We want to build an agricultural spraying drone for contractors and larger farms, sold through our machinery dealers at about 500 a year. It should carry 30 L (30 kg) and spray up to 8 L/min, and the pilot should be able to change droplet size from the remote between jobs. Dealers say a light machine sells, so aim for 37 kg ready to fly with battery but no liquid. I want 7 minutes in the air with a full tank, and short bursts of thrust at 1.8 times the full weight for pulling up at a hedge.

One person has to set it up at the field edge without tools. Packed for the pickup it may take 1.2 × 1.2 m of floor and 1 m of height. It lands in stubble, so nothing but what it stands on may hang lower than 200 mm. It has to stand on a 15° bank and survive a 2 g landing with a full tank. It gets soaked in pesticide and liquid fertiliser and is hosed down every evening. It must take the battery our dealers already stock: 14 cells, 53.2 V, 30 Ah, 10.2 kg, 300 A steady and 600 A for 5 s. That pack is 98 × 225 × 328 mm, with a groove up each narrow side and a plug that points down from an overhang at the back.

Factory cost should stay under €4,800 without the battery. We're a machining and assembly shop. Nobody here can lay up composites, and any tool we pay for has to be a plain two-part one. Dealers do the repairs, so a broken arm should be a swap and not a rebuild.

The designer's answer:

I start with weight. The target is 37 kg plus 30 kg of liquid, but my running estimate is 41.2 kg with battery, so I size everything for 71.2 kg, or 699 N. Each of four rotors then carries 175 N in hover. The pull-up asks for 1.8 × 699 = 1,258 N, or 315 N each. I set full power at 370 N a rotor.

**Four rotors that must fold past each other**

Six rotors would survive a dead motor. On the same 2 m circle, though, they stand 1 m apart, which limits them to propellers of about 0.9 m. That gives 3.8 m² of disc. Four 1,090 mm propellers give 3.7 m² with two fewer motors, controllers, arms and hinges. Mass and price speak for four, but a lost motor loses the aircraft. That stays open until the buyer has answered on it. At the least, the flight controller must hold it to 10 m/s and 20 m of height, and inside a border that the pilot draws before take-off. A fall from 20 m lasts 2.0 s and carries it 20 m, and a second until the other rotors are cut adds 10 m. With 10 m to spare, the border lies at least 40 m from people. The propellers' hubs stand about 1,404 mm apart fore and aft, so the tips clear each other by about 314 mm.

The motors drive directly. Hover takes about 7.3 N m at 2,550 rpm against 8 N m rated, and full thrust takes 15.5 N m against a 16 N m peak, which is a thin margin. Both are estimates, to be measured on a stand before release. Two 6001 bearings carry each rotor. The upper outer ring sits against a shoulder that takes the thrust, and a wave spring preloads the pair.

The arms are longer than half the body, so a front and a rear arm on one side overlap when folded. A motor with its propeller rises 132 mm above its arm's axis, and the arm above needs another 25 mm, so the two axes must pass 157 mm apart. On a level frame, fold pins that lean 7° give only 72 mm. I therefore slope the frame 11° nose down, with the front end 114 mm lower than the rear. That makes 186 mm. The front arms fold back and low, the rear arms forward and high, and the front pair goes first. The lean also makes the open front arms rise and the rear ones fall by 4°, which brings the motors to within 13 mm of one level.

At full thrust an arm puts 370 N × 0.618 m = 229 N m into its joint. A plain hinge with a side latch would take that as a couple along the pin, over 10 kN across a 22 mm tongue, and any play would show at the rotor. Instead the pin only guides the fold. A ribbed sleeve works as a union nut: it screws onto the socket's M62 × 2 nose and pulls the arm's collar against it. Across the 59.4 mm collar the couple is 3.9 kN. Keeping the collar shut under that takes at least 229 N m / 0.0297 m = 7.7 kN of preload, or some 50 N m on the sleeve, which a bare hand can't give. Each sleeve therefore needs a fold-out lever, yet to be designed. The pin has an 8.3 mm hole in the socket, so that the collar alone seats the arm. Seven turns by hand free it.

The arm is a bought carbon tube, 50 × 46 mm. Where it leaves its cup the bending is 202 N m on 3,480 mm³, or 58 MPa. The same tube in aluminium would weigh 530 g against 300 g, nearly a kilogram over four arms. Buying it cut and drilled also spares us composite work.

**Frame, liquid and battery**

A moulded carbon body would be lighter, but we can't make it and the price won't carry it. The frame is a ladder of sawn aluminium sections: two 108 × 70 × 2.5 mm boxes across and two 60 × 25 × 2 mm rails between them. Joints and hinge sockets are bonded in and screwed, so no welding heat pulls the hinges out of line. The hollow sections carry the leads.

A 300 mm square tank slung under the rails would be 333 mm deep, with 72 mm of pump below it. Over 200 mm of stubble that lifts the rails to about 635 mm. I let the tank drop through the ladder, resting by a belt on the rails, and the rails' middle stays at 562 mm. The tank is HDPE, 3 mm thick, rotationally moulded in a two-part tool, and holds an estimated 31.6 L. Its sloping floor carries the outlet and both pumps. The battery stands behind it. Full liquid sits about 50 mm ahead of the middle. Between full and empty that shifts the balance by 14.7 N m, which the rotors trim by moving 10 N of lift from one pair to the other.

The pack slides down two moulded guides whose tongues fit its grooves. Its plug enters a socket on rubber buffers, which takes up misalignment, and one spring latch holds it. It passes the shut filler cap with 4 mm to spare.

For the spray, pressure nozzles would need changing for each droplet size. A spinning disc changes it by speed. I hang one under each rear motor, on a stalk in a rubber bush. At 14,000 rpm the 96 mm rim moves at 70 m/s, so 5 L/min takes 0.083 kg/s × 70 m/s × 0.048 m = 0.28 N m against 0.3 N m rated. The 4 L/min asked of each takes 0.22 N m.

The skids are 25 × 3 mm aluminium tube, bent in one plane and splayed to a 457 mm track. With the centre of mass below 600 mm they tip at about 21°.

**What 500 a year buys**

The sockets, sleeves, motor mounts and controller cases start as extrusions, so cheap dies do most of the shaping. Covers, blades, guides and discs are injection moulded in glass-filled nylon, PC-ABS or acetal, all shaped for a straight pull. The filler's coarse threads are turned after moulding, which avoids splits and unscrewing cores. The blades take two moulds, one for each hand, in PA6-GF30. That is cheaper than carbon but less stiff, so the sections stay 6 mm thick well outboard with their thickest point far forward.

**Leads, assembly and service**

Two 25 mm² leads run from the battery to a heavy-copper board under the rear cover, and a pair of 10 AWG leads runs from there to each arm. The front pairs go inside the rails. Leads and the rear arms' spray hose pass through the hollow hinges, with two loose turns in the tube to give the 35 mm that folding takes. Lugs and plugs pass every opening, so a dealer undoes them under the covers, frees a rear arm's hose at its flowmeter, unscrews the sleeve, pulls one pin and takes the arm off with its leads.

The frame is built first, then landing gear, battery bay, nose, tank and finished arms. Atomisers, covers and propellers follow. Tank and pumps come up as one unit once the hood is off and four screws, the hoses and the leads are undone.

Only friction at their pivots keeps the folded blades from swinging on the road, so four slotted foam holders come in the box. Once the arms are folded, one is pushed over each pair of blades and strapped to its arm.

**Where it stands against the brief**

- Volume, 500 a year: the processes are chosen for it.
- 30 L: not shown yet, as the estimated 31.6 L has only 5% to spare; a moulded tank has to be filled.
- 37 kg: missed, at an estimated 41.2 kg. Question to the buyer: does that still sell? A bought carbon frame wouldn't cure it, as the four aluminium sections weigh only about 2.5 kg together.
- 8 L/min: met on the pumps' rating, 2 × 5 L/min. Droplet size changes with disc speed, which the remote can set over CAN; the spectrum is to be tested.
- 7 minutes: 80% of 1,596 Wh at about 10.5 kW (9.1 to hover, 1.4 to spray) gives 7.3 minutes at full weight. That's too close to call, so hover power has to be measured first.
- Thrust: met for 2 s at a time, 4 × 370 / 699 = 2.1 times the weight, at up to 570 A of the pack's 600 A; the 1.8 asked for takes about 450 A. Held to 270 A it drops to about 1.3 while spraying.
- Packed size: met, about 0.96 × 1.04 m and 0.84 m high.
- Stubble: met, 221 mm under the front brace, the lowest piece but the skids.
- 15° bank: met, 21°.
- 2 g landing: if one foot takes its skid's whole 699 N, the brace weld sees about 74 MPa. A 2 mm skid wall would save 0.6 kg but bring it to 98 MPa, close to the 105 MPa or so at which welded 6061 yields. Drop test needed.
- Battery: its 98 × 225 × 328 mm fit; groove and plug sizes aren't in the brief, so a dealer's pack has to be tried.
- Set-up by one person without tools: sleeves, blades and latch work by hand; to be timed. At 31 kg without battery it also needs a ramp off the pickup, yet to be designed.
- Chemicals and washing: the tank's fittings seal on EPDM, exposed aluminium is anodised or painted, and the board sits under a gasketed cover, but the motors' windings are open to the air, EPDM swells in oil-based sprays and PC-ABS can crack in their solvents; to be tested, and changed where they fail.
- Two-part tools and no lay-up: met, as each mould opens in one pull and the tubes are bought.
- Arm swap: met, with two lugs, a plug and one pin to undo, and a hose at the rear.
- €4,800: not costed, so still open; quotes have to be gathered before release. The sawn frame, moulded blades and turned threads serve it.

Some weak spots remain. Only an O-ring's drag keeps a lock sleeve from creeping, so the need for a second lock is missed. Each sleeve needs fine ratchet teeth and a spring catch that clicks over them as it tightens and lifts by thumb. The teeth's pitch, the spring's force and a place for it clear of the folding arms have to be worked out. Damp blades should flutter from about 4,600 rpm, 1.2 times top speed, and none has been whirled. They must be whirled damp, behind a guard, to prove that margin before any flight. The avionics deck may resonate near the blades' passing frequency in hover. As it carries the flight controller, it must be shaken, and stiffened if it does.

I haven't yet put the sleeves' levers and catches, the foam holders or the ramp into the model that follows, nor the border and the limits on speed and height into the flight controller. I won't release the drone before they are in, skids, blades, deck and soaked motors have passed their tests, and the buyer has answered on the weight and the lost motor.

design.py (build123d, millimetres) builds the pieces and their assembly, and ends with product, the parts list, where each made piece names the folder of its shop programs. Its other words: bodies: what moves as one, the first standing still; joins: how the copies of a body hold; joints: a tree, each at 0 in the pose drawn; stops: copies that meet at the end of a range; cables: drawn only; order: each copy with the way it comes from, and how far; show: about six seconds of the product at work; carries: the load of its use; yearly: how many are made in a year; spec: the ratings, loads, sizes and flows of such a product; drives: what moves each axis; tools: tool points with their payload; balances: it walks, flies, swims or balances. Part 1 of 4:

FILE: design.py
"""Four-rotor crop spraying drone, 30 L. The nose points to -x; it stands on its skids with arms locked open."""
import functools
import math

from build123d import *


# ================================================================ sizes
# Main axes
FRAME_Z, FRAME_SLOPE = 562, 11  # middle of the rails; nose down
END_X, END_RISE, FOLD_LEAN = 294, 57, 7  # middles of the end frames; the fold pins lean toward the tail
HALF_WIDTH = 185
ARM_ROOT, ARM_HEADING, JOINT_OUT = (3, -175), 52, 62  # where the near front arm starts in its end frame; the joint face lies further out
REACH, FOLD = 618, 125  # joint face to rotor axis; folding angle
FRAME = Pos(0, 0, FRAME_Z) * Rot(0, -FRAME_SLOPE, 0)
FRONT = Pos(-END_X, 0, FRAME_Z - END_RISE) * Rot(0, FOLD_LEAN, 0)
REAR = Pos(END_X, 0, FRAME_Z + END_RISE) * Rot(0, FOLD_LEAN, 0)
NOSE = Pos(-350, 0, 552) * Rot(0, -2.5, 0)  # the seam between nose shell and hood
HINGE = Pos(*ARM_ROOT) * Rot(0, 0, 180 + ARM_HEADING) * Pos(JOINT_OUT, 0, 0)  # x along the arm, y toward the side it folds to
CORNERS = {"front left": FRONT, "front right": FRONT * Rot(180, 0, 0), "rear left": REAR * Rot(0, 180, 0), "rear right": REAR * Rot(0, 0, 180)}
PROP_ANGLE = {"front left": 54, "front right": -18, "rear left": 18, "rear right": -36}  # each hub's angle from its arm
CANT = {"front left": 0, "front right": 0, "rear left": 5.5, "rear right": -5.5}  # roll of each motor about its arm
SPIN = {"front left": -1, "front right": 1, "rear left": 1, "rear right": -1}  # 1 is anticlockwise from above
PITCH = {3: 0.5, 4: 0.7, 5: 0.8, 6: 1.0, 8: 1.25}
CLINCH = {3: (4.2, 6.3, 1.5), 4: (5.4, 7.9, 2), 5: (6.4, 8.7, 2)}  # self-clinching nuts: shank and its hole, body, height
CLEAR = {3: 3.4, 4: 4.5, 5: 5.5, 6: 6.6, 8: 8.4}
SPRING_STRIP = "stainless spring steel 301"
ALLOY, PROFILE, SHEET, STAINLESS, NYLON = "aluminium 6061-T6", "aluminium 6063-T6", "aluminium 5052-H32", "stainless steel 303", "PA6-GF30"

# Ladder frame
BOX_W, BOX_H, BOX_WALL, BOX_PLAY = 108, 70, 2.5, 0.2  # section of the end frames, and the glue line round a hinge socket
RAIL_H, RAIL_W, RAIL_WALL, RAIL_LENGTH = 60, 25, 2, 440
RAIL_Y = HALF_WIDTH - RAIL_W / 2
BOLT_Z, LEG_SCREW = 24, (142, 16)  # through bolts of the rail joints; side screws of the hinge sockets
SPIGOT_LENGTH, SPIGOT_PLAY, JOINT_CHIN, JOINT_SCREWS, JOINT_SCREW_W = 50, 0.2, 22, (13, 38), 13
WAY_D, RAIL_WAY_D, RAIL_WAY_W, HOSE_SLOT = 20, 16, -15, 17  # ways for leads and hose
WINDOW_D, GROMMET_D, SHELF_WAY_D, FRONT_WINDOW, REAR_WINDOW = 24, 16, 20, (18, 112), (0, 118)
TANK_SCREWS, TANK_SCREW_W, TANK_PADS = (-150, -25), 10, (-130, -45)  # along the rail
PAD = (70, 18, 2)

# Arm hinge: the sleeve is a union nut, which draws the knuckle's collar onto the socket's threaded nose
PIN_STEEL = "stainless steel 420"  # bar that comes quenched and tempered
PIN_AT, PIN_D, PIN_HEAD, PIN_PLAY = (-34, 16), 8, (14, 4), 0.03
PIN_HOLE = 8.3  # the pin floats in the socket, so that the collar alone seats the locked arm
SOCKET_STOP = (7, 2)  # the shoulder that meets the end of the frame
SOCKET_H, SOCKET_HALF, SOCKET_LEG, SOCKET_WALL_Y, SOCKET_END_Y = BOX_H - 2 * BOX_WALL - 2 * BOX_PLAY, 32, 8, 160, 135
LOCK_D, LOCK_PITCH, LOCK_THREAD, NOSE_LENGTH, SOCKET_BORE, SOCKET_DEPTH = 62, 2, 16.5, 20, 32, 98
TONGUE_T, TONGUE_R, TONGUE_CORNER, SLOT_W, SLOT_END, SLOT_R, FACE_RELIEF = 22, 9, 8, 24.2, -62, 7.5, 3
KNUCKLE_D, KNUCKLE_LENGTH, KNUCKLE_FLOOR, COLLAR_D, THROAT_D, BOND_GAP = 54.6, 72, 8, 59.4, 30, 0.3
RIVET_X, RIVET_D, RIVET_HEAD = 39, 4, (8, 1.3)
SLOT_FLOOR = PIN_AT[1] - TONGUE_R - 1
BUSH = (10, 15, 1, 10)  # hinge bush: outside, flange, flange thickness, length
SLEEVE_D, SLEEVE_FROM, SLEEVE_GRIP, SLEEVE_TO, SLEEVE_FLUTES, FLUTE = 71, -14, 11, 17, 16, (4.5, 1.6)
DRAG_RING, DRAG_GROOVE = (54, 2), (12.5, 2.65, 1.75)  # the O-ring that keeps the sleeve from creeping; its groove: middle, width, depth over the knuckle
LOCK_TRAVEL = RIVET_X - RIVET_HEAD[0] / 2 - SLEEVE_TO  # until the sleeve meets the rivets
UNLOCKED = -SLEEVE_FROM / LOCK_PITCH * 360
TUBE_D, TUBE_BORE = 50, 46
CLIP_PLASTIC, CLIP_SHORE_D = "TPU", 64  # the jaws hold the folded tube with 50 N wet and 80 N dry
CLIP_AT, CLIP_W, CLIP_WALL, CLIP_MOUTH = 225, 36, 7, 43  # the first is its distance from the fold pin
CLIP_FOOT, CLIP_SCREWS = (60, 45, 78, 94), [(0, 56), (-21, 86), (21, 86)]  # above the tube: the foot's width, where it starts to widen, is widest and ends; its screws

# Arm tip: x runs out along the arm from the rotor axis, z up from the tube's axis
MOUNT_FROM, MOUNT_TO, MOUNT_RING, DECK_Z, DECK_T, DECK_HALF = -50, 58, 56, 45, 5, 37
LUG_HALF, LUG_Z, SLIT, CLAMP_Z, CLAMP_SCREWS = 15, -38, 2, -32.5, (-28, 8, 50)
TUBE_END, TWIST_SCREW_X, LENS_SCREW_X = 44, -20, 52
MOUNT_BORE, MOTOR_SCREWS, MOTOR_PILOT = TUBE_D + 0.1, (20, 32), (34, 4.5)
PHASE_X, PHASE_Y, PHASE_WAYS = -32, (-13, 0, 13), (11, 9)  # each phase has a way of its own through lid, deck and base
STALK_X, STALK_LEAN, STALK_SCREWS, STALK_WAY, HOSE_X, UNION_Z = -10, 9, (34, 8), 8, 36, -57
CASE_FROM, CASE_TO, CASE_HALF, CASE_LOW, CASE_TOP, CASE_ROOM, CASE_LID = -193, -64, 25, 18, 56, (21, 28, 47), 2
CASE_SCREWS, CASE_WAY_X, CASE_WAY_D, LID_WAY = ((20.5, 23.5), (21, 51.5)), -166, 20, (8, 35)
STRAP_X, STRAP_W, STRAP_T, STRAP_TOP, STRAP_SCREWS = -150, 62, 1.5, 44, (22, 37)
STRAP_DROP, STRAP_PAD = 1.5, (54, 26, 2)  # the strap hangs so far under the tube, on a foam pad that it squeezes
LENS_D, LENS_TO, LENS_WALL, LAMP_D, LAMP_T, LAMP_X, LAMP_PLUG = 52, 80, 2, 44.6, 1.6, 58, (-12, 4)

# Motor, 111 x 18 stator, 36 slots and 42 poles
BELL_D, RING_Z, BELL_LOW, BELL_Z, BELL_TOP = 120, 54, 82, 89, 92  # the magnet ring laps the bell from BELL_LOW to BELL_Z
RING_PINS, RING_PIN, RING_PIN_Z = 3, (3, 8), 85.5
BASE_D, BASE_T, STATOR_SEAT, STATOR_Z, STATOR_H, STATOR_D, BASE_TOP = 88, 6, 36, 59, 18, 111, 80
SHAFT_D, BEARING_D, BEARING_W, UPPER_BEARING_Z, SHAFT_HEAD, SHAFT_END = 12, 28, 8, 70, (18, 3), DECK_Z + 0.5  # the shaft ends short, so its screw clamps the inner rings
PRELOAD_GAP, PRELOAD_SPRING = 1, (27, 24.2, 0.4, 2.5)  # a wave spring pushes the outer rings apart: outside, bore, strip, free height
CIRCLIP, CIRCLIP_GROOVE = (1.2, 2.9, 4.8, 2), (29.4, 1.3)  # DIN 472 size 28: thickness, band, lug and eye; its groove's diameter and width
CIRCLIP_PLAY = 0.3  # the circlip keeps the rotor from sinking, and lies so far under the lower ring that the spring keeps its preload
SLOTS, POLES, VENTS, VENT = 36, 42, 6, (25, 52, 7, 5.5)  # vent: inner and outer radius, spoke, corner
HUB_SCREWS = (14, 11)

# Propeller, 1,090 mm
PIVOT_X, HUB_LENGTH, HUB_W, HUB_T, STOP_H, STOP_HALF = 42, 116, 36, 14, 3.5, 19.5
ROOT_D, ROOT_T, ROOT_END, ROOT_BUSH, THRUST_D, THRUST_T, TOP_PLATE = 44, 15, 30, 16, 36, 1, (30, 4)
SPRING_GAP, PIVOT_SPRING = 0.7, (26, 16.2, 0.3, 1.5)  # a wave spring under each root gives the pivot its friction: outside, bore, strip, free height
BLADE_Z = BELL_TOP + HUB_T + SPRING_GAP + THRUST_T + ROOT_T / 2
# The sections stay thick toward the tip and have their mass well forward, so that a damp blade neither flutters nor diverges under 1.2 times its top speed.
# distance from the pivot, leading edge, trailing edge, height of the chord's middle, pitch, thickness, camber, where on the chord it is thickest
BLADE_ROWS = [(22, 21, -21, 0, 0, 14, 0, 0.5), (38, 21.5, -23, 0, 3, 11, 0, 0.42), (58, 23, -35, -1, 11, 7.2, 1.5, 0.33), (84, 27, -53, -3, 17, 6.2, 3.5, 0.27),
              (112, 29, -58, -3.5, 17, 6.2, 4.2, 0.22), (170, 28, -53, -2, 14, 6.2, 4, 0.2), (240, 25, -45, -0.3, 11, 6.2, 3.4, 0.2), (310, 22, -38, 1.5, 9, 6.1, 2.8, 0.2),
              (380, 18, -31, 3.3, 7.5, 5.4, 2.2, 0.2), (440, 14, -26, 5, 6.5, 4, 1.7, 0.2), (481, 6, -23, 6.3, 6, 2.4, 1.1, 0.2), (503, -8, -21, 6.5, 6, 1.6, 0.4, 0.25)]
BLADE_LAND, BLADE_FULLNESS, BLADE_SWING = 0.8, 1.6, 91.5
# The root is cored from below: by narrow slots along the pull, and round the eye by pin holes, whose webs pass the bush's load on to the rim
CORING_W, CORING_R, CORING_TOP, CORING_FALL = 3, 15, 3.9, (4, 4)  # its ceiling falls toward the tip and the trailing edge, in degrees
CORING_SLOTS = [(CORING_R, 9, 70), (7.5, 9, 72), (0, 13, 70), (-7.5, 9, 64), (-CORING_R, 9, 56)]  # y and the ends
CORING_PINS, CORING_PIN_D, CORING_CIRCLE, CORING_ARC = 12, 3.5, 30.6, 216  # on the eye's inboard side

# Landing gear: corners of the tube's centre line, seen from the side
SKID_D, SKID_WALL, SKID_R, SKID_Y, SKID_SPLAY = 25, 3, 55, 231, 12.5
SKID_LINE = [(-280, 480), (-387, 140), (-365, 12.5), (-260, 12.5), (-156, 100), (156, 100), (265, 12.5), (387, 12.5), (387, 225), (273, 596)]
BRACE_D, BRACE_WALL, BRACE_Z = 23, 1.5, {"front": 233, "rear": 257}
FOOT_LENGTH, FOOT_BOLT, FOOT_D, FOOT_BORE, FOOT_PLATE, FOOT_SCREWS, LEG_GAP = {"front": 62, "rear": 88}, 16, 33, 25.2, (50, 60, 5), (17, 23), 14

# Skin. A facet is (a point on it, bearing of its outward normal from +x, rise of that normal); each has its mirror image.
TANK_WALL = 3
SHOULDER = RAIL_H / 2 + PAD[2] - 0.3  # the pads are squeezed
SUMP_AT, SUMP_SLOPE = (-160, 0, 378), 22
SUMP = Pos(*SUMP_AT) * Rot(0, -SUMP_SLOPE, 0)  # the sloping floor that carries the pumps
# The tank holds 31.6 L: its 30 L and a twentieth of air
TANK_ROOF = [((0, 0, 762), 90, 88), ((-66, 0, 763), 170, 78), ((-166, 0, 745), 172, 57), ((-141, 160, 697), 142, 55), ((0, 160, 734), 90, 69),
             ((0, 181, 625), 90, 10), ((0, 181, 625), 90, -1), ((-168, 181, 605), 126, 21), ((-231, 0, 510), 179, -5), ((108, 0, 700), 0, 0), ((-221, 138, 559), 135, -45)]
TANK_BELT = [((0, HALF_WIDTH, 600), 90, 0), ((-178, HALF_WIDTH, 575), 142, 0), ((-212, 0, 510), 180, 0), ((9, HALF_WIDTH, 600), 38, 0), ((50, 0, 600), 0, 0)]
TANK_SUMP = [((0, 156, 500), 90, 0), ((0, 156, 470), 90, -4), ((-227, 0, 510), 179, -5), ((-226, 139, 510), 135, -3), ((106, 0, 700), 0, 0),
             (SUMP_AT, 0, -90), (SUMP_AT, 0, SUMP_SLOPE - 90), ((-8, 0, 440), 2, -46), ((0, 0, 690), 90, 89), ((-166, 150, 620), 135, 40)]
BELT_HEIGHT, BELT_BEVEL, HAUNCH = 28, 50, 3.5
BELT_GROOVE = (21, 9, 2.5)  # along each side of the belt: its middle above the shoulder, its width and depth
TANK_NOTCH = (14, 175, 664)  # the corner of the recess that clears clip and bay plate
NECK_X, NECK_D, NECK_TOP, NECK_WALL, NECK_SPIGOT = 25, 132, 802, 2.4, 20
NECK_PITCH, NECK_FORM, NECK_PLAY, NECK_THREAD = 8, (2, 3.6, 30), 0.3, (-7, -21)  # a coarse trapezoidal thread: its groove's depth, floor and angle; where the cap's part of it lies
BOSS_D, BOSS_FOOT, BOSS_TOP, MOUTH_D = 135, 764, 778, 118  # the tank's own neck, on which the threaded ring is spin-welded
CAP_D, CAP_LOW, CAP_WALL, CAP_SEAL = 168, 769, 2.5, 2
CAP_FLUTES, CAP_FLUTE, CAP_RIM = 8, (90, 6), (130, 142, 152, 3)  # a flute's diameter and depth; the rim round the dished top: its foot, its crest and its height
STRAINER, STRAINER_WALL, SCREEN_RIM = (117.5, 112, 70), 1.6, (96, 90, 2)  # flange, basket and depth
OUTLET_DROP, TANK_BOSS = 22, (36, 6, 25)  # from the seal down to the line of the suction hoses; a threaded boss's flange, its height and its pilot
OUTLET_X, FLOAT_AT, PUMP_AT, PUMP_INSERTS, PUMP_EARS, PUMP_PLATE_T = 22, (32, 84), (112, 44), (88, 138), 34, 5  # on the sloping floor
SHELL_WALL, GASKET_T, HOOD_FOAM = 2.5, 1, 1.5  # the foam is squeezed to the width of the seam
HOOD_SIDES = [((100, 179, 0), 90, 10), ((20, 179, 0), 120, 14), ((-92, 114, 0), 134, 20), ((-176, 0, 0), 180, 15), ((190, 0, 0), 0, 0), ((0, 0, -60), 0, -90)]
HOOD_SHOULDER = [*HOOD_SIDES, ((140, 150, 42), 108, 70), ((-168, 0, 17), 180, 76)]
HOOD_CREST = [((64, 0, 91), 165, 76), ((-27, 0, 69), 172, 63), ((94, 64, 87), 110, 49), ((0, 135, 0), 100, 0), ((-140, 0, 0), 150, 0), ((180, 0, 0), 0, 0), ((0, 0, -50), 0, -90)]
HOOD_EDGE = [(103, 112), (143, 190)]  # its rear edge follows the tank
HOOD_SCREWS, NOTCH_D = [(62, 168, 90), (-110, 80, 134)], 10  # x, y and the bearing of the notch
NOSE_BACK = 100
NOSE_FACETS = [((100, 179, 0), 90, -8), ((20, 179, 0), 120, -12), ((-92, 114, 0), 134, -14), ((-176, 0, 0), 180, -8), ((NOSE_BACK, 0, 0), 0, -3),
               ((-166, 0, -62), 180, -40), ((-60, 100, -104), 112, -48), ((-123, 0, -122), 180, -74), ((0, 0, -138), 0, -90), ((0, 0, 60), 0, 90)]
CAMERA_ON, POD_ON, LEADS_AT = (5, 24), (7, 31), (-42, 0, -138)  # which facet of the nose, and how far down it
NOSE_SCREWS, DECK_POSTS, DECK_LIFT, DECK = (90, 0), [(-40, 80), (22, 76)], 15, (-80, 31, 90, 2)  # on the front frame
LINK_SCREWS, LINK_X, LINK_DROP, LINK = (30, 60), -12, 24, (80, 140, 32)  # the link antenna under the front frame
COVER_FACETS = [((-78, 0, 65), 172, 78), ((0, 0, 71), 90, 88), ((30, 0, 71), 10, 83), ((-40, 172, 56), 90, 48), ((0, HALF_WIDTH + 1, 0), 90, 2), ((62, HALF_WIDTH, 35), 42, 15),
                ((128, 0, 35), 0, 12), ((-158, 0, 0), 180, 4), ((0, 0, -50), 0, -90)]
COVER_EDGE = [(-200, -17), (-96, 11), (-79, BOX_H / 2 + GASKET_T), (200, BOX_H / 2 + GASKET_T)]  # its lower edge, seen from the side
COVER_BAY = (-52, 124)  # ahead of this x and inside this y it clears the battery
COVER_SCREWS, COVER_WALLS, COVER_GASKET = [(32, 150), (-34, 96)], (-50.5, 49), (104, 372, 6)  # two walls shut in the distribution board; the gasket's length, width and band
ANTENNA = Pos(-34, 146, 70) * Rot(0, -FOLD_LEAN, 0)
STUD_HOLE = 12.5

# Battery bay
BATTERY_X, BATTERY, BATTERY_BEVEL = 162, (98, 225, 392, 702), 6  # length, width, bottom and top; it lifts out 4 clear of the filler cap
GUIDE_W, GUIDE_Z, GUIDE_TONGUE, GUIDE_WALL, GUIDE_SCREWS = 70, (530, 626), (20, 6), 3, [(0, 593), (-18, 545), (18, 545)]
GUIDE_RAMP, TONGUE_TIP, GROOVE_MOUTH = (14, 8), 613, (38, 26)  # lead-ins: a ramp's height and depth; the point of the tongue, on which the battery centres and rests; its groove's flare
LATCH_Y, LATCH_W, LATCH_T, LATCH_R, LATCH_FOOT, LATCH_SCREWS = -75, 30, 0.8, 3.2, (-25, -2), (8, -16)  # one spring latch on the rear frame, which a thumb pushes back
LATCH_Z, LATCH_WINDOW, LATCH_KNEE, LATCH_TAB, LATCH_BARB = 690, (16, 14), 700, (20, 40), 3  # the window's top, width and height; the tab's length and flare
BAY_PLATE, BAY_PLATE_T = [(34, 546), (60, 550), (60, 508), (82, 486), (100, 486), (155, 528), (231, 528), (231, 615), (205, 626), (34, 613)], 2.5
BAY_SCREW, METER_AT, METER_RISE, METER_EARS = (115, 585), (80, 509), 30, 17
PLUG_X, PLUG_Z, PLUG_SCREWS, PLUG_LEAD_IN, BUFFER = 226, 650, 38, 2.5, (12, 8)  # the socket floats on two rubber buffers
SHELF_Z, SHELF_X, SHELF_W, SHELF_T, SHELF_FOOT, SHELF_SCREWS, MAIN_LEAD_Y, BLADE_HOLE = PLUG_Z - BUFFER[1], 215, 100, 2, -24, (38, -5), 14, 18
BOARD, BOARD_SCREWS, BOARD_LIFT, MAIN_LEAD_X, MAIN_LEAD_HOLE = (84, 130, 2.4), (36, 30), 6, -14, 11.4
VOLTS, AUX_AT = 53.2, (0, 32)
ARM_TERMINAL, ARM_TERMINALS, ARM_LUG = (10, 7, 4), {1: (8, 54), -1: (24, 54)}, (9.5, 1.6, 6.8, 22)  # side, height and rows of pins; plus and minus; a lug's width, palm, barrel and reach
MAIN_TERMINAL, MAIN_LUG, TERMINAL_PITCH, TERMINAL_HOLE = (14, 20, 5), (11, 3, 11, 22), 2.54, 1.6
MAIN_TERMINAL_X, MAIN_SCREW_Z = MAIN_LEAD_X + (MAIN_LUG[2] + MAIN_TERMINAL[0]) / 2, MAIN_TERMINAL[1] - MAIN_TERMINAL[0] / 2

# Atomiser: z runs up the stalk from the mount's foot
STALK_D, STALK_WALL, STALK_Z, RUBBER = 34, 1.5, (-168, -12), (42, -48, -14)
BRACKET_PLATE, BRACKET_LENGTH, BRACKET_WALL, STALK_BOLT_Z = (80, 54, 3.5), 48, 3, -38
POT_Z, POT_D, POT_BORE, POT_FLOOR, POT_LENGTH, POT_NECK, POT_NOSE = -178, 56, 44, -45, 56, (40, -70), (28, -77.5)
POT_THREAD, POT_PITCH, FEED_D, FEED_R, FEED_Z, POT_SCREW_R, SPINDLE_WAY = 48, 1.5, 4, 10.5, -50.5, 9.5, 10
PORT_FLAT, PORT_TOP, PORT_SEAL = POT_D / 2 - 1, -44, (10, 6.1, 1)  # the flat on which the check valve seals, and its washer
VALVE_X = PORT_FLAT + PORT_SEAL[2]
DISC_D, DISC_Z, DISC_DROP, DISC_T, DISC_TEETH, DISC_EYE = 96, -72, 9, 2, 48, 32
VANE_PLATE, VANE_Z, VANES, DISC_SCREW_R, SPINDLE_D, SPINDLE_FLAT, DISC_HUB = 62, -81, 18, 25, 8, 2.5, (12, -86, -79)
NUT_SEAT = DISC_HUB[1] + 0.1  # two flats drive the hub; the dome nut nips it against their shoulders and seats on the spindle


# ================================================================ features that many pieces share
ON = (Align.CENTER, Align.CENTER, Align.MIN)
UNDER = (Align.CENTER, Align.CENTER, Align.MAX)
X, Y, Z = Vector(1, 0, 0), Vector(0, 1, 0), Vector(0, 0, 1)


def way(bearing, rise=0):
    b, r = math.radians(bearing), math.radians(rise)
    return Vector(math.cos(r) * math.cos(b), math.cos(r) * math.sin(b), math.sin(r))


def point(place, *xyz):
    return (place * Pos(*xyz)).position


def aim(place, direction):
    return point(place, direction) - place.position


def facing(at, normal):
    return Plane(Vector(at), z_dir=Vector(normal)).location


def both(x, y):
    return [(x, y), (x, -y)]


def four(x, y):
    return [(x, y), (-x, y), (-x, -y), (x, -y)]


def rod(at, along, d, length):
    return Solid.make_cylinder(d / 2, length, Plane(Vector(at), z_dir=Vector(along)))


def cone(at, along, d, length, draft):
    """A pin or boss that narrows along its way by its draft."""
    return Solid.make_cone(d / 2, d / 2 - length * math.tan(math.radians(draft)), length, Plane(Vector(at), z_dir=Vector(along)))


def block(xs, ys, zs):
    return Solid.make_box(xs[1] - xs[0], ys[1] - ys[0], zs[1] - zs[0], Plane((xs[0], ys[0], zs[0])))


def turned(profile, about_x=False):
    """The solid of a (radius, length) profile about z or x."""
    with BuildPart() as body:
        with BuildSketch(Plane.XZ):
            Polygon(*([(z, r) for r, z in profile] if about_x else profile), align=None)
        revolve(axis=Axis.X if about_x else Axis.Z)
    return body.part


def hole(at, along, d, depth, **more):
    return {"at": Vector(at), "along": Vector(along), "d": d, "depth": depth, **more}


def tapped(at, along, size, depth, blind=False):
    """A tapped hole; one that goes through has its depth past the far side."""
    return hole(at, along, round(size - PITCH[size], 1), depth + 3 * PITCH[size], tap=size, tap_depth=depth, blind=blind)


def seen_from(place, holes):
    return [{**h, "at": point(place.inverse(), h["at"]), "along": aim(place.inverse(), h["along"])} for h in holes]


def drill(holes):
    """Cuts the holes in the piece that is being built."""
    cuts = []
    for h in holes:
        at, along, d = h["at"], h["along"], h.get("ream", h["d"])
        lead = h.get("lead", 1)
        cuts.append(rod(at - along * lead, along, d, h["depth"] + lead))
        if "tap" in h:
            cuts.append(rod(at - along * lead, along, h["tap"], h["tap_depth"] + lead))
        if h.get("blind"):
            cuts.append(Solid.make_cone(d / 2, 0, 0.3 * d, Plane(at + along * h["depth"], z_dir=along)))
    add(cuts, mode=Mode.SUBTRACT)


def faceted(facets, radius, inset=0):
    """The body inside the facets and their mirror images, all edges rounded; with inset, the room inside a wall of that thickness."""
    with BuildPart() as body:
        Box(2400, 2400, 2400)
        for (x, y, z), bearing, rise in facets:
            for side in (1, -1) if bearing % 180 else (1,):
                out = way(side * bearing, rise)
                split(bisect_by=Plane(Vector(x, side * y, z) - out * radius, z_dir=out), keep=Keep.BOTTOM)
        offset(amount=radius - inset, kind=Kind.ARC)
    return body.part


def plate(outline, radius, thickness, holes):
    """A flat piece with round corners and (x, y, diameter) holes."""
    with BuildPart() as flat:
        with BuildSketch() as shape:
            Polygon(*outline, align=None)
            fillet(shape.vertices(), radius)
            for x, y, d in holes:
                with Locations((x, y)):
                    Circle(d / 2, mode=Mode.SUBTRACT)
        extrude(amount=thickness)
    return flat.part


def ring(outside, bore, height):
    return turned([(bore / 2, 0), (outside / 2, 0), (outside / 2, height), (bore / 2, height)])


# ================================================================ where the arms, clips and legs lie
def upright(place):
    """The same x axis, rolled until z lies in the vertical plane."""
    along = aim(place, X)
    return Plane(place.position, x_dir=along, z_dir=Z - along * along.Z).location


SOCKETS = {name: corner * HINGE for name, corner in CORNERS.items()}
TIPS = {name: upright(socket) * Pos(REACH, 0, 0) * Rot(CANT[name], 0, 0) for name, socket in SOCKETS.items()}
FOLDED = Pos(*PIN_AT) * Rot(0, 0, FOLD) * Pos(-PIN_AT[0], -PIN_AT[1], 0)
CLIP_SPOT = point(HINGE * FOLDED, CLIP_AT + PIN_AT[0], 0, 0)
CLIP_REACH = -CLIP_SPOT.Y - HALF_WIDTH
CLIPS = {name: end * turn * Pos(CLIP_SPOT.X, side * CLIP_SPOT.Y, 0) * Rot(0, 0, 90 - 90 * side)
         for name, end, turn, side in [("front left", FRONT, Rot(), 1), ("front right", FRONT, Rot(), -1), ("rear left", REAR, Rot(0, 180, 0), 1), ("rear right", REAR, Rot(0, 180, 0), -1)]}
JOINT = FRAME * Pos(-RAIL_LENGTH / 2, 0, 0)  # the rails' front ends
JOINTS = [FRAME * Rot(0, turn, 0) * Pos(-RAIL_LENGTH / 2, y, 0) for y in (-RAIL_Y, RAIL_Y) for turn in (0, 180)]
JOINT_FACE = JOINT.inverse() * FRONT * Pos(BOX_W / 2, 0, 0)
SKIDS = {side: Pos(0, side * SKID_Y, 0) * Rot(side * SKID_SPLAY, 0, 0) for side in (-1, 1)}
SKID_CORNERS = [Vector(x, 0, z / math.cos(math.radians(SKID_SPLAY))) for x, z in SKID_LINE]
ENDS = {"front": (FRONT, 1, 0), "rear": (REAR, -2, -1)}  # the end frame, and the leg's knee and top in the skid's line


def foot_place(end, side):
    """Where a leg's axis meets its end frame: z up the leg, x toward the lean of the frame's underside."""
    frame, knee, top = ENDS[end]
    low, normal = point(SKIDS[side], SKID_CORNERS[knee]), aim(frame, Z)
    up = (point(SKIDS[side], SKID_CORNERS[top]) - low).normalized()
    at = low + up * ((point(frame, 0, 0, -BOX_H / 2) - low).dot(normal) / up.dot(normal))
    return Plane(at, x_dir=normal - up * normal.dot(up), z_dir=up).location


def foot_face(end):
    return Rot(0, aim(foot_place(end, 1), Z).get_angle(aim(ENDS[end][0], Z)), 0)


def foot_screws(end):
    return [foot_place(end, side) * foot_face(end) * Pos(x, y, 0) for side in (-1, 1) for x, y in four(*FOOT_SCREWS)]


# ================================================================ ladder frame
def end_nuts(end):
    """Clinch nuts inside an end frame: size, and the mouth of the hole with z looking in."""
    top = lambda size, spots: [(size, facing((x, y, BOX_H / 2), -Z)) for x, y in spots]
    ahead = lambda spot: [(4, facing((-BOX_W / 2, s * spot[0], spot[1]), X)) for s in (-1, 1)]
    feet = [(5, ENDS[end][0].inverse() * at) for at in foot_screws(end)]
    if end == "front":
        link = [(4, Pos(LINK_X + x, y, -BOX_H / 2)) for x, y in four(*LINK_SCREWS)]
        return [*top(4, [spot for post in DECK_POSTS for spot in both(*post)]), *ahead(NOSE_SCREWS), *link, *feet]
    latch = [(4, facing((-BOX_W / 2, LATCH_Y + s * LATCH_SCREWS[0], LATCH_SCREWS[1]), X)) for s in (1, -1)]
    return [*top(3, four(*BOARD_SCREWS)), *ahead(SHELF_SCREWS), *latch, *top(4, [spot for screw in COVER_SCREWS[::-1] for spot in both(*screw)]), *feet]


def end_holes(end):
    inward = 1 if end == "front" else -1
    wall = lambda x, y, z, d: hole((x * BOX_W / 2, y, z), -X * x, d, BOX_WALL + 1)
    top = lambda x, y, d: hole((x, y, BOX_H / 2), -Z, d, BOX_WALL + 1)
    holes = [wall(x, y, z, CLEAR[6]) for x in (-1, 1) for y, z in four(RAIL_Y, BOLT_Z) + four(*LEG_SCREW)]
    holes += [wall(inward, y, 0, WAY_D) for y in (-RAIL_Y, RAIL_Y)]
    holes += [hole(at.position, aim(at, Z), CLINCH[size][0], BOX_WALL + 1) for size, at in end_nuts(end)]
    if end == "front":
        return holes + [top(x, y, WINDOW_D) for x, y in both(*FRONT_WINDOW)] + [hole((LINK_X, 0, -BOX_H / 2), Z, GROMMET_D, BOX_WALL + 1)]
    holes += [top(x, y, WINDOW_D) for x, y in both(*REAR_WINDOW)] + [top(x, y, GROMMET_D) for x, y in both(MAIN_LEAD_X, MAIN_LEAD_Y)]
    return holes + [wall(-1, y, SHELF_SCREWS[1], SHELF_WAY_D) for y in (-MAIN_LEAD_Y, MAIN_LEAD_Y)]


def end_frame(end):
    with BuildPart() as frame:
        with BuildSketch(Plane.XZ):
            RectangleRounded(BOX_W, BOX_H, BOX_WALL)
            Rectangle(BOX_W - 2 * BOX_WALL, BOX_H - 2 * BOX_WALL, mode=Mode.SUBTRACT)
        extrude(amount=HALF_WIDTH, both=True)
        drill(end_holes(end))
    return frame.part


def make_front_frame():
    return end_frame("front")


def make_rear_frame():
    return end_frame("rear")


def rail_nuts(side):
    """Clinch nuts for the arm clips: the mouths of their holes, z looking in."""
    clips = [point(FRAME.inverse() * CLIPS[name], x, 0, z) for name in ("front left", "rear left") for x, z in CLIP_SCREWS]
    return [facing((p.X, side * RAIL_W / 2, p.Z), -Y * side) for p in clips]


def rail_holes(side):
    """For the rail whose outer wall looks along side * y."""
    outer, inner = side * RAIL_W / 2, side * (RAIL_WALL - RAIL_W / 2)
    holes = [hole((e * (RAIL_LENGTH / 2 - x), outer, -e * JOINT_SCREW_W), -Y * side, CLEAR[5], RAIL_WALL + 1) for e in (-1, 1) for x in JOINT_SCREWS]
    spots = [(Vector(x, 0, TANK_SCREW_W), CLEAR[6]) for x in TANK_SCREWS]  # wide, to take up the tank's shrinkage
    spots += [(point(FRAME.inverse(), x, 0, z), 5.2) for x, z in (BAY_SCREW, (BATTERY_X, GUIDE_SCREWS[0][1]))]
    for spot, d in spots:  # these screws bear on the inner wall, and go in through the outer one
        holes += [hole(spot + Y * outer, -Y * side, 10, RAIL_WALL + 1), hole(spot + Y * inner, -Y * side, d, RAIL_WALL + 1)]
    return holes + [hole(at.position, aim(at, Z), CLINCH[4][0], RAIL_WALL + 1) for at in rail_nuts(side)]


def rail(side):
    with BuildPart() as tube:
        with BuildSketch(Plane.YZ):
            RectangleRounded(RAIL_W, RAIL_H, RAIL_WALL)
            Rectangle(RAIL_W - 2 * RAIL_WALL, RAIL_H - 2 * RAIL_WALL, mode=Mode.SUBTRACT)
        extrude(amount=RAIL_LENGTH / 2, both=True)
        drill(rail_holes(side))
    return tube.part


def make_left_rail():
    return rail(-1)


def make_right_rail():
    return rail(1)


def joint_outline():
    """Seen from the side: the head that bears on the end frame, then the spigot in the rail."""
    face = lambda x, z: (point(JOINT_FACE, x, 0, z).X, point(JOINT_FACE, x, 0, z).Z)
    half = RAIL_H / 2 - RAIL_WALL - SPIGOT_PLAY
    head = [(0, RAIL_H / 2), (-10, RAIL_H / 2), face(0, BOX_H / 2), face(0, -BOX_H / 2), face(JOINT_CHIN, -BOX_H / 2), (0, -RAIL_H / 2 - 4)]
    return head, [(0, -half), (SPIGOT_LENGTH - 1, -half), (SPIGOT_LENGTH, 1 - half), (SPIGOT_LENGTH, half - 1), (SPIGOT_LENGTH - 1, half), (0, half)]


def joint_holes():
    into = aim(JOINT_FACE, X)
    holes = [tapped(point(JOINT_FACE, 0, 0, z), into, 6, 14, blind=True) for z in (-BOLT_Z, BOLT_Z)]
    holes += [hole((SPIGOT_LENGTH, 0, RAIL_WAY_W), -X, RAIL_WAY_D, SPIGOT_LENGTH + HOSE_SLOT / 2)]
    return holes + [tapped((x, -RAIL_W / 2, JOINT_SCREW_W), Y, 5, RAIL_W + 2) for x in JOINT_SCREWS]


def joint_slot():
    return (JOINT_FACE.position.X - 6, RAIL_WAY_W), (-2 - HOSE_SLOT / 2, RAIL_WAY_W)


@functools.cache
def make_rail_joint():
    head, spigot = joint_outline()
    with BuildPart() as joint:
        with BuildSketch(Plane.XZ):
            Polygon(*head, align=None)
            a, b = joint_slot()
            SlotCenterPoint(((a[0] + b[0]) / 2, a[1]), b, HOSE_SLOT, mode=Mode.SUBTRACT)
        extrude(amount=RAIL_W / 2, both=True)
        with BuildSketch(Plane.XZ):
            Polygon(*spigot, align=None)
        extrude(amount=RAIL_W / 2 - RAIL_WALL - SPIGOT_PLAY, both=True)
        drill(joint_holes())
    return joint.part


def bay_holes():
    """For the clinch nuts of the flowmeter and of the screw in the rail."""
    ears = [hole(Vector(METER_AT) + way(METER_RISE + 90) * s * METER_EARS, Z, CLINCH[4][0], BAY_PLATE_T + 3) for s in (-1, 1)]
    return ears + [hole(BAY_SCREW, Z, CLINCH[5][0], BAY_PLATE_T + 3)]


def bay_blank():
    return plate(BAY_PLATE, 5, BAY_PLATE_T, [(BATTERY_X + x, z, CLEAR[5]) for x, z in GUIDE_SCREWS])


def make_bay_plate():
    with BuildPart() as bay:
        add(bay_blank())
        drill(bay_holes())
    return bay.part


GUIDE_DEPTH = HALF_WIDTH - RAIL_W - BAY_PLATE_T - BATTERY[1] / 2 - 0.5
TONGUE_HALF = GUIDE_TONGUE[0] / 2 + 0.8  # at the bay plate, before the draft


@functools.cache
def guide_body(inset=0):
    """x along the drone, y up, z from the bay plate toward the battery."""
    (low, high), (ramp, lead_in) = GUIDE_Z, GUIDE_RAMP
    out = Vector(0, lead_in, ramp).normalized()
    with BuildPart() as body:
        with BuildSketch(), Locations((0, (low + high) / 2)):
            RectangleRounded(GUIDE_W - 2 * inset, high - low - 2 * inset, 6 - inset)
        extrude(amount=GUIDE_DEPTH - inset, taper=1)
        split(bisect_by=Plane(Vector(0, high - ramp, GUIDE_DEPTH) - out * inset, z_dir=out), keep=Keep.BOTTOM)
        for z in (0, GUIDE_DEPTH + GUIDE_TONGUE[1] - inset):
            back = inset + z * math.tan(math.radians(1))
            half, tip = TONGUE_HALF - back, TONGUE_TIP - back * math.sqrt(2)
            with BuildSketch(Plane.XY.offset(z)) as tongue:
                Polygon((-half, low + back + 0.5), (half, low + back + 0.5), (half, tip - half), (0, tip), (-half, tip - half), align=None)
                fillet(tongue.vertices(), 5 - back)
        loft(ruled=True)
    return body.part


def guide_holes():
    return [hole((x, z, 0), Z, 6, 10.5) for x, z in GUIDE_SCREWS]


@functools.cache
def guide_moulding():
    with BuildPart() as guide:
        add(guide_body())
        add(guide_body(GUIDE_WALL), mode=Mode.SUBTRACT)
        for x, z in GUIDE_SCREWS:
            height = GUIDE_DEPTH - 1 + (GUIDE_TONGUE[1] if x == 0 else 0)
            add(cone((x, z, height), -Z, 11.6, height, 0.6))
            add(cone((x, z, 0), Z, 5.9, height - 2.5, 0.6), mode=Mode.SUBTRACT)
    return guide.part


@functools.cache
def make_battery_guide():
    with BuildPart() as guide:
        add(guide_moulding())
        drill(guide_holes())
    return guide.part


def shelf_corner():
    """Where the top of the shelf meets the rear frame's front wall."""
    return point(REAR, -BOX_W / 2, 0, 0) + aim(REAR, Z) * ((SHELF_Z - point(REAR, -BOX_W / 2, 0, 0).Z) / aim(REAR, Z).Z)


def make_plug_shelf():
    corner, down = shelf_corner(), -aim(REAR, Z)
    foot, inward = point(REAR, -BOX_W / 2, 0, SHELF_FOOT), -aim(REAR, X) * SHELF_T
    inside = corner + inward + down * (SHELF_T * (1 + math.sin(math.radians(FOLD_LEAN))) / math.cos(math.radians(FOLD_LEAN)))
    with BuildPart() as shelf:
        with BuildSketch(Plane.XZ) as side:
            Polygon((SHELF_X, SHELF_Z), *[(p.X, p.Z) for p in (corner, foot, foot + inward, inside)], (SHELF_X, SHELF_Z - SHELF_T), align=None)
            for at, radius in ((corner, 2 * SHELF_T), (inside, SHELF_T)):
                fillet(side.vertices().sort_by_distance((at.X, at.Z))[0], radius)
        extrude(amount=SHELF_W / 2, both=True)
        for s in (-1, 1):
            drill([hole((PLUG_X, s * PLUG_SCREWS, SHELF_Z), -Z, CLEAR[4], 3), hole((PLUG_X, s * MAIN_LEAD_Y, SHELF_Z), -Z, BLADE_HOLE, 3)])
            drill([hole(point(REAR, -BOX_W / 2, s * y, SHELF_SCREWS[1]), -aim(REAR, X), d, 3) for y, d in ((SHELF_SCREWS[0], CLEAR[4]), (MAIN_LEAD_Y, SHELF_WAY_D))])
    return shelf.part


def latch_line():
    """The latch's back face from its foot upward: along the frame's wall, upright, and flared to the tab."""
    foot, knee = (point(REAR, -BOX_W / 2, 0, z) for z in LATCH_FOOT)
    top = Vector(knee.X, 0, LATCH_KNEE)
    return [foot, knee, top, top + way(0, 90 - LATCH_TAB[1]) * LATCH_TAB[0]]


def make_battery_latch():
    line = latch_line()
    width, height = LATCH_WINDOW
    with BuildPart() as latch:
        with BuildSketch(Plane.XZ) as side:
            ahead = [way(0, 180 - lean) for lean in (FOLD_LEAN, 0, LATCH_TAB[1])]
            mitres = [ahead[0], *[(u + v) / (1 + u.dot(v)) for u, v in zip(ahead, ahead[1:])], ahead[-1]]
            front = [p + mitre * LATCH_T for p, mitre in zip(line, mitres)]
            Polygon(*[(p.X, p.Z) for p in (*line, *front[::-1])], align=None)
            for at, radius in ((line[1], LATCH_R + LATCH_T), (front[1], LATCH_R), (line[2], LATCH_R), (front[2], LATCH_R + LATCH_T)):
                fillet(side.vertices().sort_by_distance((at.X, at.Z))[0], radius)
        extrude(amount=LATCH_W / 2, both=True)
        with BuildSketch(Plane.YZ.offset(line[1].X)), Locations((0, LATCH_Z - height / 2)):
            RectangleRounded(width, height, 1.5)
        extrude(amount=2, both=True, mode=Mode.SUBTRACT)
        drill([hole(point(REAR, -BOX_W / 2, s * LATCH_SCREWS[0], LATCH_SCREWS[1]), -aim(REAR, X), CLEAR[4], 2) for s in (-1, 1)])
    return latch.part


def terminal_pins(rows, x=0, y=0):
    steps = [TERMINAL_PITCH * (k - (rows - 1) / 2) for k in range(rows)]
    return [(x + u, y + v) for u in steps for v in steps]


def make_distribution_board():
    pins = [pin for spot in ARM_TERMINALS.values() for at in four(*spot) for pin in terminal_pins(ARM_TERMINAL[2], *at)]
    pins += [pin for at in both(MAIN_TERMINAL_X, MAIN_LEAD_Y) for pin in terminal_pins(MAIN_TERMINAL[2], *at)]
    with BuildPart() as board:
        with BuildSketch():
            RectangleRounded(*BOARD[:2], 4)
            for spots, d in ((four(*BOARD_SCREWS), 3.2), (both(MAIN_LEAD_X, MAIN_LEAD_Y), MAIN_LEAD_HOLE), (pins, TERMINAL_HOLE)):
                with Locations(*spots):
                    Circle(d / 2, mode=Mode.SUBTRACT)
        extrude(amount=BOARD[2])
    return board.part


# ================================================================ landing gear
def skid_line():
    ends = {end: point(SKIDS[1].inverse() * foot_place(end, 1), 0, 0, -LEG_GAP) for end in ENDS}
    return [ends["front"], *SKID_CORNERS[1:-1], ends["rear"]]


def skid_holes(side):
    bolts = [foot_place(end, side) * Pos(0, 0, FOOT_BOLT - FOOT_LENGTH[end]) for end in ENDS]
    return seen_from(SKIDS[side], [hole(point(p, 0, -SKID_D / 2, 0), aim(p, Y), 5.2, SKID_D + 1) for p in bolts])


def skid(side):
    with BuildPart() as loop:
        with BuildLine() as path:
            FilletPolyline(*skid_line(), radius=SKID_R)
        with BuildSketch(Plane(skid_line()[0], z_dir=skid_line()[1] - skid_line()[0])):
            Circle(SKID_D / 2)
            Circle(SKID_D / 2 - SKID_WALL, mode=Mode.SUBTRACT)
        sweep(path=path.line)
        drill(skid_holes(side))
    return loop.part


def make_left_skid():
    return skid(-1)


def make_right_skid():
    return skid(1)


def brace_place(end):
    """The middle of a brace, with y along it and z up between the two legs; and the half distance of the legs there."""
    leg = foot_place(end, 1)
    up = aim(leg, Z)
    at = leg.position + up * ((BRACE_Z[end] - leg.position.Z) / up.Z)
    return Plane((at.X, 0, at.Z), x_dir=Y.cross(up), z_dir=up - Y * up.Y).location, at.Y, math.degrees(math.asin(-up.Y))


def brace_half(end):
    return round(brace_place(end)[1]) - 8  # the ears of the notches stay blunt


def brace_notches(end):
    _, half, lean = brace_place(end)
    legs = [Pos(0, s * half, 0) * Rot(s * lean, 0, 0) for s in (-1, 1)]
    return [hole(point(leg, 0, 0, 18), aim(leg, -Z), SKID_D, 36) for leg in legs]


def brace(end):
    with BuildPart() as tube:
        with BuildSketch(Plane.XZ):
            Circle(BRACE_D / 2)
            Circle(BRACE_D / 2 - BRACE_WALL, mode=Mode.SUBTRACT)
        extrude(amount=brace_half(end), both=True)
        drill(brace_notches(end))
    return tube.part


def make_front_brace():
    return brace("front")


def make_rear_brace():
    return brace("rear")


def slanted_socket(face, flange, d, length, rib):
    """A sleeve down -z under a flange that lies on the given face, with a rib ahead and behind; all drafted for a pull along z."""
    long, wide, thick = flange
    tilt = math.radians(aim(face, Z).get_angle(Z))
    with BuildPart() as socket:
        with BuildSketch(Plane.XY.offset(30)):
            RectangleRounded(long * math.cos(tilt) + 1, wide + 1, 7)
        extrude(amount=-60, taper=1)
        split(bisect_by=Plane(face * Pos(0, 0, -thick)), keep=Keep.TOP)
        add(cone((0, 0, 25), -Z, d + 2 * (length + 25) * math.tan(math.radians(1.2)), length + 25, 1.2))
        with BuildPart(mode=Mode.PRIVATE) as ribs:
            with BuildSketch(Plane.XY.offset(25)):
                Rectangle(2 * long, rib + 1.6)
            extrude(amount=-length - 25, taper=0.7)
            with BuildSketch(Plane.XZ):
                reach, slope = long * math.cos(tilt) / 2 - 1.5, -aim(face, Z).X / math.cos(tilt)
                Polygon(*[(x, x * slope + (1 - thick) / math.cos(tilt)) for x in (-reach, reach)], (d / 2 - 2, 6 - length), (2 - d / 2, 6 - length), align=None)
            extrude(amount=rib + 2, both=True, mode=Mode.INTERSECT)
        add(ribs.part)
        split(bisect_by=Plane(face), keep=Keep.BOTTOM)
    return socket.part


def foot_holes(end):
    face, length = foot_face(end), FOOT_LENGTH[end]
    holes = [hole((0, -FOOT_D / 2 - 1, FOOT_BOLT - length), Y, 5.2, FOOT_D + 3)]
    return holes + [hole(point(face, x, y, 0), -aim(face, Z), CLEAR[5], FOOT_PLATE[2] + 0.5) for x, y in four(*FOOT_SCREWS)]


def foot_pin():
    return cone((0, 0, 20), -Z, 22.5, 21 + LEG_GAP, 2)


def foot_casting(end):
    length = FOOT_LENGTH[end]
    with BuildPart() as foot:
        add(slanted_socket(foot_face(end), FOOT_PLATE, FOOT_D, length, 3))
        add([cone((0, 0, -length), Z, SKID_D - 0.8, length - LEG_GAP - 1, 1.2), foot_pin()], mode=Mode.SUBTRACT)
    return foot.part


def leg_socket(end):
    with BuildPart() as foot:
        add(foot_casting(end))
        drill([hole((0, 0, -FOOT_LENGTH[end]), Z, FOOT_BORE, FOOT_LENGTH[end] - LEG_GAP), *foot_holes(end)])
    return foot.part


def make_front_leg_socket():
    return leg_socket("front")


def make_rear_leg_socket():
    return leg_socket("rear")


# ================================================================ arm hinge
PLUG_FLANKS = (BOX_WALL + BOX_PLAY - BOX_W / 2, BOX_W / 2 - BOX_WALL - BOX_PLAY)


def socket_outline():
    """The extruded section, in the arm's axes: a square nose, the plug that fills the end frame, two legs along its walls, and a shoulder."""
    out, half = PLUG_FLANKS
    plug = [(out, -HALF_WIDTH), (out, -SOCKET_END_Y - 2), (out + 2, -SOCKET_END_Y), (out + SOCKET_LEG, -SOCKET_END_Y), (out + SOCKET_LEG, -SOCKET_WALL_Y),
            (half - SOCKET_LEG, -SOCKET_WALL_Y), (half - SOCKET_LEG, -SOCKET_END_Y), (half - 2, -SOCKET_END_Y), (half, -SOCKET_END_Y - 2), (half, -HALF_WIDTH)]
    wide, thick = SOCKET_STOP
    plug += [(BOX_W / 2, -HALF_WIDTH), (BOX_W / 2, -HALF_WIDTH - thick), (BOX_W / 2 - wide, -HALF_WIDTH - thick), (BOX_W / 2 - wide - thick, -HALF_WIDTH)]
    plug = [(p.X, p.Y) for p in (point(HINGE.inverse(), x, y, 0) for x, y in plug)]
    flank = plug[-1][0] + (plug[-1][1] - SOCKET_HALF) / math.tan(math.radians(ARM_HEADING))
    return [(1, SOCKET_HALF), (1, -SOCKET_HALF), (plug[0][0], -SOCKET_HALF), *plug, (flank, SOCKET_HALF)]


def socket_holes():
    half, flanks = PLUG_FLANKS[1], list(zip(PLUG_FLANKS, (X, -X)))
    holes = [hole((x, -RAIL_Y, z), inward, CLEAR[6], half + 2) for x, inward in flanks for z in (-BOLT_Z, BOLT_Z)]
    holes += [tapped((x, -LEG_SCREW[0], z), inward, 6, SOCKET_LEG + 2) for x, inward in flanks for z in (-LEG_SCREW[1], LEG_SCREW[1])]
    holes += [hole((half, -RAIL_Y, 0), -X, WAY_D, half - 8, blind=True)]
    return seen_from(HINGE, holes) + [hole((*PIN_AT, SOCKET_H / 2), -Z, PIN_HOLE, SOCKET_H + 4)]


NOSE_PROFILE = [(SOCKET_BORE / 2 + 1, 0), (LOCK_D / 2 - 1.3, 0), (LOCK_D / 2, -1.3), (LOCK_D / 2, -NOSE_LENGTH)]


@functools.cache
def make_hinge_socket():
    with BuildPart() as socket:
        with BuildSketch():
            Polygon(*socket_outline(), align=None)
        extrude(amount=SOCKET_H / 2, both=True)
        add(turned([*NOSE_PROFILE, (60, -NOSE_LENGTH), (60, 2), (0, 2), (0, -SOCKET_DEPTH), (SOCKET_BORE / 2, -SOCKET_DEPTH), (SOCKET_BORE / 2, -1)], about_x=True), mode=Mode.SUBTRACT)
        with BuildSketch(Plane.XZ.offset(-SLOT_FLOOR)), Locations((SLOT_END / 2 + 10, 0)):
            RectangleRounded(20 - SLOT_END, SLOT_W, SLOT_R)
        extrude(amount=-30, mode=Mode.SUBTRACT)
        add(block((-FACE_RELIEF, 1), (PIN_AT[1] - 0.5, 40), (-40, 40)), mode=Mode.SUBTRACT)  # the collar swings past here
        drill(socket_holes())
    return socket.part


CUP_R = (TUBE_D + BOND_GAP) / 2
KNUCKLE_OUTSIDE = [(KNUCKLE_D / 2 - 0.8, KNUCKLE_LENGTH), (KNUCKLE_D / 2, KNUCKLE_LENGTH - 2), (KNUCKLE_D / 2, KNUCKLE_FLOOR), (COLLAR_D / 2, KNUCKLE_FLOOR), (COLLAR_D / 2, 0)]

KNUCKLE_INSIDE = [(CUP_R + 0.6, KNUCKLE_LENGTH), (CUP_R, KNUCKLE_LENGTH - 0.6), (CUP_R, KNUCKLE_FLOOR), (THROAT_D / 2 + 2, KNUCKLE_FLOOR), (THROAT_D / 2, KNUCKLE_FLOOR - 2)]


def knuckle_holes():
    eye = hole((*PIN_AT, TONGUE_T / 2), -Z, BUSH[0] - 0.2, TONGUE_T + 2, ream=BUSH[0])
    return [eye, *[hole((RIVET_X, 0, s * KNUCKLE_D / 2), -Z * s, RIVET_D + 0.1, 4) for s in (-1, 1)]]


@functools.cache
def make_knuckle():
    with BuildPart() as knuckle:
        add(turned([*KNUCKLE_OUTSIDE, (THROAT_D / 2, 0), *KNUCKLE_INSIDE[::-1]], about_x=True))
        with BuildSketch() as tongue:
            with Locations((0, PIN_AT[1])):
                Rectangle(TONGUE_R - PIN_AT[0], 2 * TONGUE_R, align=(Align.MAX, Align.CENTER))
            fillet(tongue.vertices().group_by(Axis.X)[0], TONGUE_CORNER)
        extrude(amount=TONGUE_T / 2, both=True)
        drill([hole((0, 0, 0), -X, THROAT_D, 1), *knuckle_holes()])
    return knuckle.part


SLEEVE_THREAD, SLEEVE_CORE, SLEEVE_LIP = 3, LOCK_D / 2 - 0.5413 * LOCK_PITCH, KNUCKLE_D / 2 + 0.15
SLEEVE_INSIDE = [(LOCK_D / 2 + 0.4, SLEEVE_FROM), (LOCK_D / 2, SLEEVE_FROM + 0.4), (LOCK_D / 2, SLEEVE_THREAD), (SLEEVE_CORE, SLEEVE_THREAD), (SLEEVE_CORE, KNUCKLE_FLOOR),
                 (SLEEVE_LIP + 0.3, KNUCKLE_FLOOR), (SLEEVE_LIP, KNUCKLE_FLOOR + 0.3), (SLEEVE_LIP, SLEEVE_TO)]
SLEEVE_TAIL = [(LOCK_D / 2 + 1.5, SLEEVE_TO), (SLEEVE_D / 2, SLEEVE_GRIP)]


def sleeve_section():
    with BuildSketch() as section:
        Circle(SLEEVE_D / 2)
        with PolarLocations(SLEEVE_D / 2 + FLUTE[0] - FLUTE[1], SLEEVE_FLUTES):
            Circle(FLUTE[0], mode=Mode.SUBTRACT)
    return section.sketch


@functools.cache
def make_lock_sleeve():
    with BuildPart() as sleeve:
        extrude(Pos(0, 0, SLEEVE_FROM) * sleeve_section(), SLEEVE_TO - SLEEVE_FROM)
        add(turned([(0, SLEEVE_FROM), *SLEEVE_INSIDE, (0, SLEEVE_TO)]), mode=Mode.SUBTRACT)
        middle, width, depth = DRAG_GROOVE
        add(rod((0, 0, middle - width / 2), Z, KNUCKLE_D + 2 * depth, width), mode=Mode.SUBTRACT)
        add(turned([*SLEEVE_TAIL, (SLEEVE_D / 2 + 1, SLEEVE_GRIP), (SLEEVE_D / 2 + 1, SLEEVE_TO)]), mode=Mode.SUBTRACT)
    return sleeve.part


PIN_R, PIN_GROOVE = (PIN_D - PIN_PLAY) / 2, (3.5, -SOCKET_H - 0.1, 1.1)  # groove for a DIN 6799 size 7 clip
PIN_END = PIN_GROOVE[1] - 4.5


@functools.cache
def make_hinge_pin():
    r, top, wide = PIN_GROOVE
    return turned([(0, PIN_END), (PIN_R - 0.8, PIN_END), (PIN_R, PIN_END + 0.8), (PIN_R, top - wide), (r, top - wide), (r, top), (PIN_R, top), (PIN_R, 0),
                   (PIN_HEAD[0] / 2, 0), (PIN_HEAD[0] / 2, PIN_HEAD[1]), (0, PIN_HEAD[1])])


def arm_tube(name):
    """Roll-wrapped carbon tube, bought cut, chamfered and drilled. The four differ in how the knuckle is rolled against the motor."""
    with BuildPart() as tube:
        add(rod((KNUCKLE_FLOOR - REACH, 0, 0), X, TUBE_D, REACH + TUBE_END - KNUCKLE_FLOOR))
        chamfer(tube.edges().filter_by(GeomType.CIRCLE), 0.8)
        add(rod((-REACH, 0, 0), X, TUBE_BORE, 2 * REACH), mode=Mode.SUBTRACT)
        drill(seen_from(TIPS[name], [hole(point(SOCKETS[name], RIVET_X, 0, s * TUBE_D / 2), aim(SOCKETS[name], -Z * s), RIVET_D + 0.1, 4) for s in (-1, 1)]))
        drill([hole((CASE_WAY_X, 0, TUBE_D / 2), -Z, CASE_WAY_D, 6), hole((TWIST_SCREW_X, TUBE_D / 2, 0), -Y, 3.1, 4),
               hole((STALK_X, 0, -TUBE_D / 2), Z, STALK_WAY, 4), hole((HOSE_X, 0, -TUBE_D / 2), Z, 11, 5)])
    return tube.part


def make_front_left_tube():
    return arm_tube("front left")


def make_front_right_tube():
    return arm_tube("front right")


def make_rear_left_tube():
    return arm_tube("rear left")


def make_rear_right_tube():
    return arm_tube("rear right")


def clip_holes():
    return [hole((x, CLIP_REACH, z), -Y, CLEAR[4], CLIP_WALL + 1) for x, z in CLIP_SCREWS]


@functools.cache
def clip_moulding():
    r, back = TUBE_D / 2, CLIP_REACH - CLIP_WALL
    foot, waist, shoulder, top = CLIP_FOOT
    with BuildPart() as clip:
        with BuildSketch(Plane.YZ) as side:
            Circle(r + CLIP_WALL)
            Polygon((0, -3), (CLIP_REACH, -3), (CLIP_REACH, top), (back, top), (back, waist), (10, 25), (0, 0), align=None)
            Polygon((r + CLIP_WALL, 3), (back, 3), (back, 37), (22, 23), align=None, mode=Mode.SUBTRACT)
            Circle(r, mode=Mode.SUBTRACT)
            Polygon((0, CLIP_MOUTH / 2), (-14, CLIP_MOUTH / 2), (-20, CLIP_MOUTH / 2 + 4), (-40, CLIP_MOUTH / 2 + 4),
                    (-40, -CLIP_MOUTH / 2 - 4), (-20, -CLIP_MOUTH / 2 - 4), (-14, -CLIP_MOUTH / 2), (0, -CLIP_MOUTH / 2), align=None, mode=Mode.SUBTRACT)
        extrude(amount=foot / 2, both=True, taper=0.7)
        with BuildSketch(Plane.XZ):
            edge = [(CLIP_W / 2, -TUBE_D), (CLIP_W / 2, waist), (foot / 2, shoulder), (foot / 2, top)]
            Polygon(*edge, *[(-x, z) for x, z in edge[::-1]], align=None)
        extrude(amount=2 * CLIP_REACH, both=True, mode=Mode.INTERSECT)
    return clip.part


@functools.cache
def make_arm_clip():
    with BuildPart() as clip:
        add(clip_moulding())
        drill(clip_holes())
    return clip.part


# ================================================================ arm tip
def mount_section():
    with BuildSketch() as section:
        with Locations((0, DECK_Z - DECK_T / 2)):
            RectangleRounded(2 * DECK_HALF, DECK_T, 1.5)
        with Locations((0, 5)):
            Rectangle(2 * CASE_HALF, DECK_Z - DECK_T - 5, align=(Align.CENTER, Align.MIN))
            Rectangle(2 * CASE_HALF - 6, DECK_Z - DECK_T - 5, align=(Align.CENTER, Align.MIN), mode=Mode.SUBTRACT)
        Circle(MOUNT_RING / 2)
        with Locations((0, LUG_Z / 2)):
            RectangleRounded(2 * LUG_HALF, -LUG_Z, 1)
        Circle(MOUNT_BORE / 2, mode=Mode.SUBTRACT)
    return section.sketch


def mount_holes():
    holes = [hole((x, y, DECK_Z), -Z, CLEAR[4], DECK_T + 0.5) for x, y in four(*MOTOR_SCREWS)]
    holes += [hole((PHASE_X - 4.5, y, DECK_Z), -Z, PHASE_WAYS[0], DECK_T + 1) for y in PHASE_Y]
    for x in CLAMP_SCREWS:
        holes += [hole((x, -LUG_HALF, CLAMP_Z), Y, CLEAR[4], LUG_HALF), tapped((x, LUG_HALF, CLAMP_Z), -Y, 4, LUG_HALF + 2)]
    holes += [tapped((STALK_X + x, y, LUG_Z), Z, 4, 8, blind=True) for x, y in four(*STALK_SCREWS)]
    holes += [hole((STALK_X, 0, LUG_Z), Z, STALK_WAY, 15), hole((HOSE_X, 0, LUG_Z), Z, 11, 16), tapped((TWIST_SCREW_X, MOUNT_RING / 2, 0), -Y, 3, 5)]
    return holes + [tapped((LENS_SCREW_X, s * MOUNT_RING / 2, 0), -Y * s, 3, 5) for s in (-1, 1)]


@functools.cache
def make_motor_mount():
    with BuildPart() as mount:
        extrude(Plane.YZ.offset(MOUNT_FROM) * mount_section(), MOUNT_TO - MOUNT_FROM)
        add(block((MOUNT_FROM, MOUNT_TO), (-SLIT / 2, SLIT / 2), (LUG_Z, 0)), mode=Mode.SUBTRACT)
        drill([hole((0, 0, DECK_Z), -Z, MOTOR_PILOT[0], DECK_T + 1), *mount_holes()])
    return mount.part
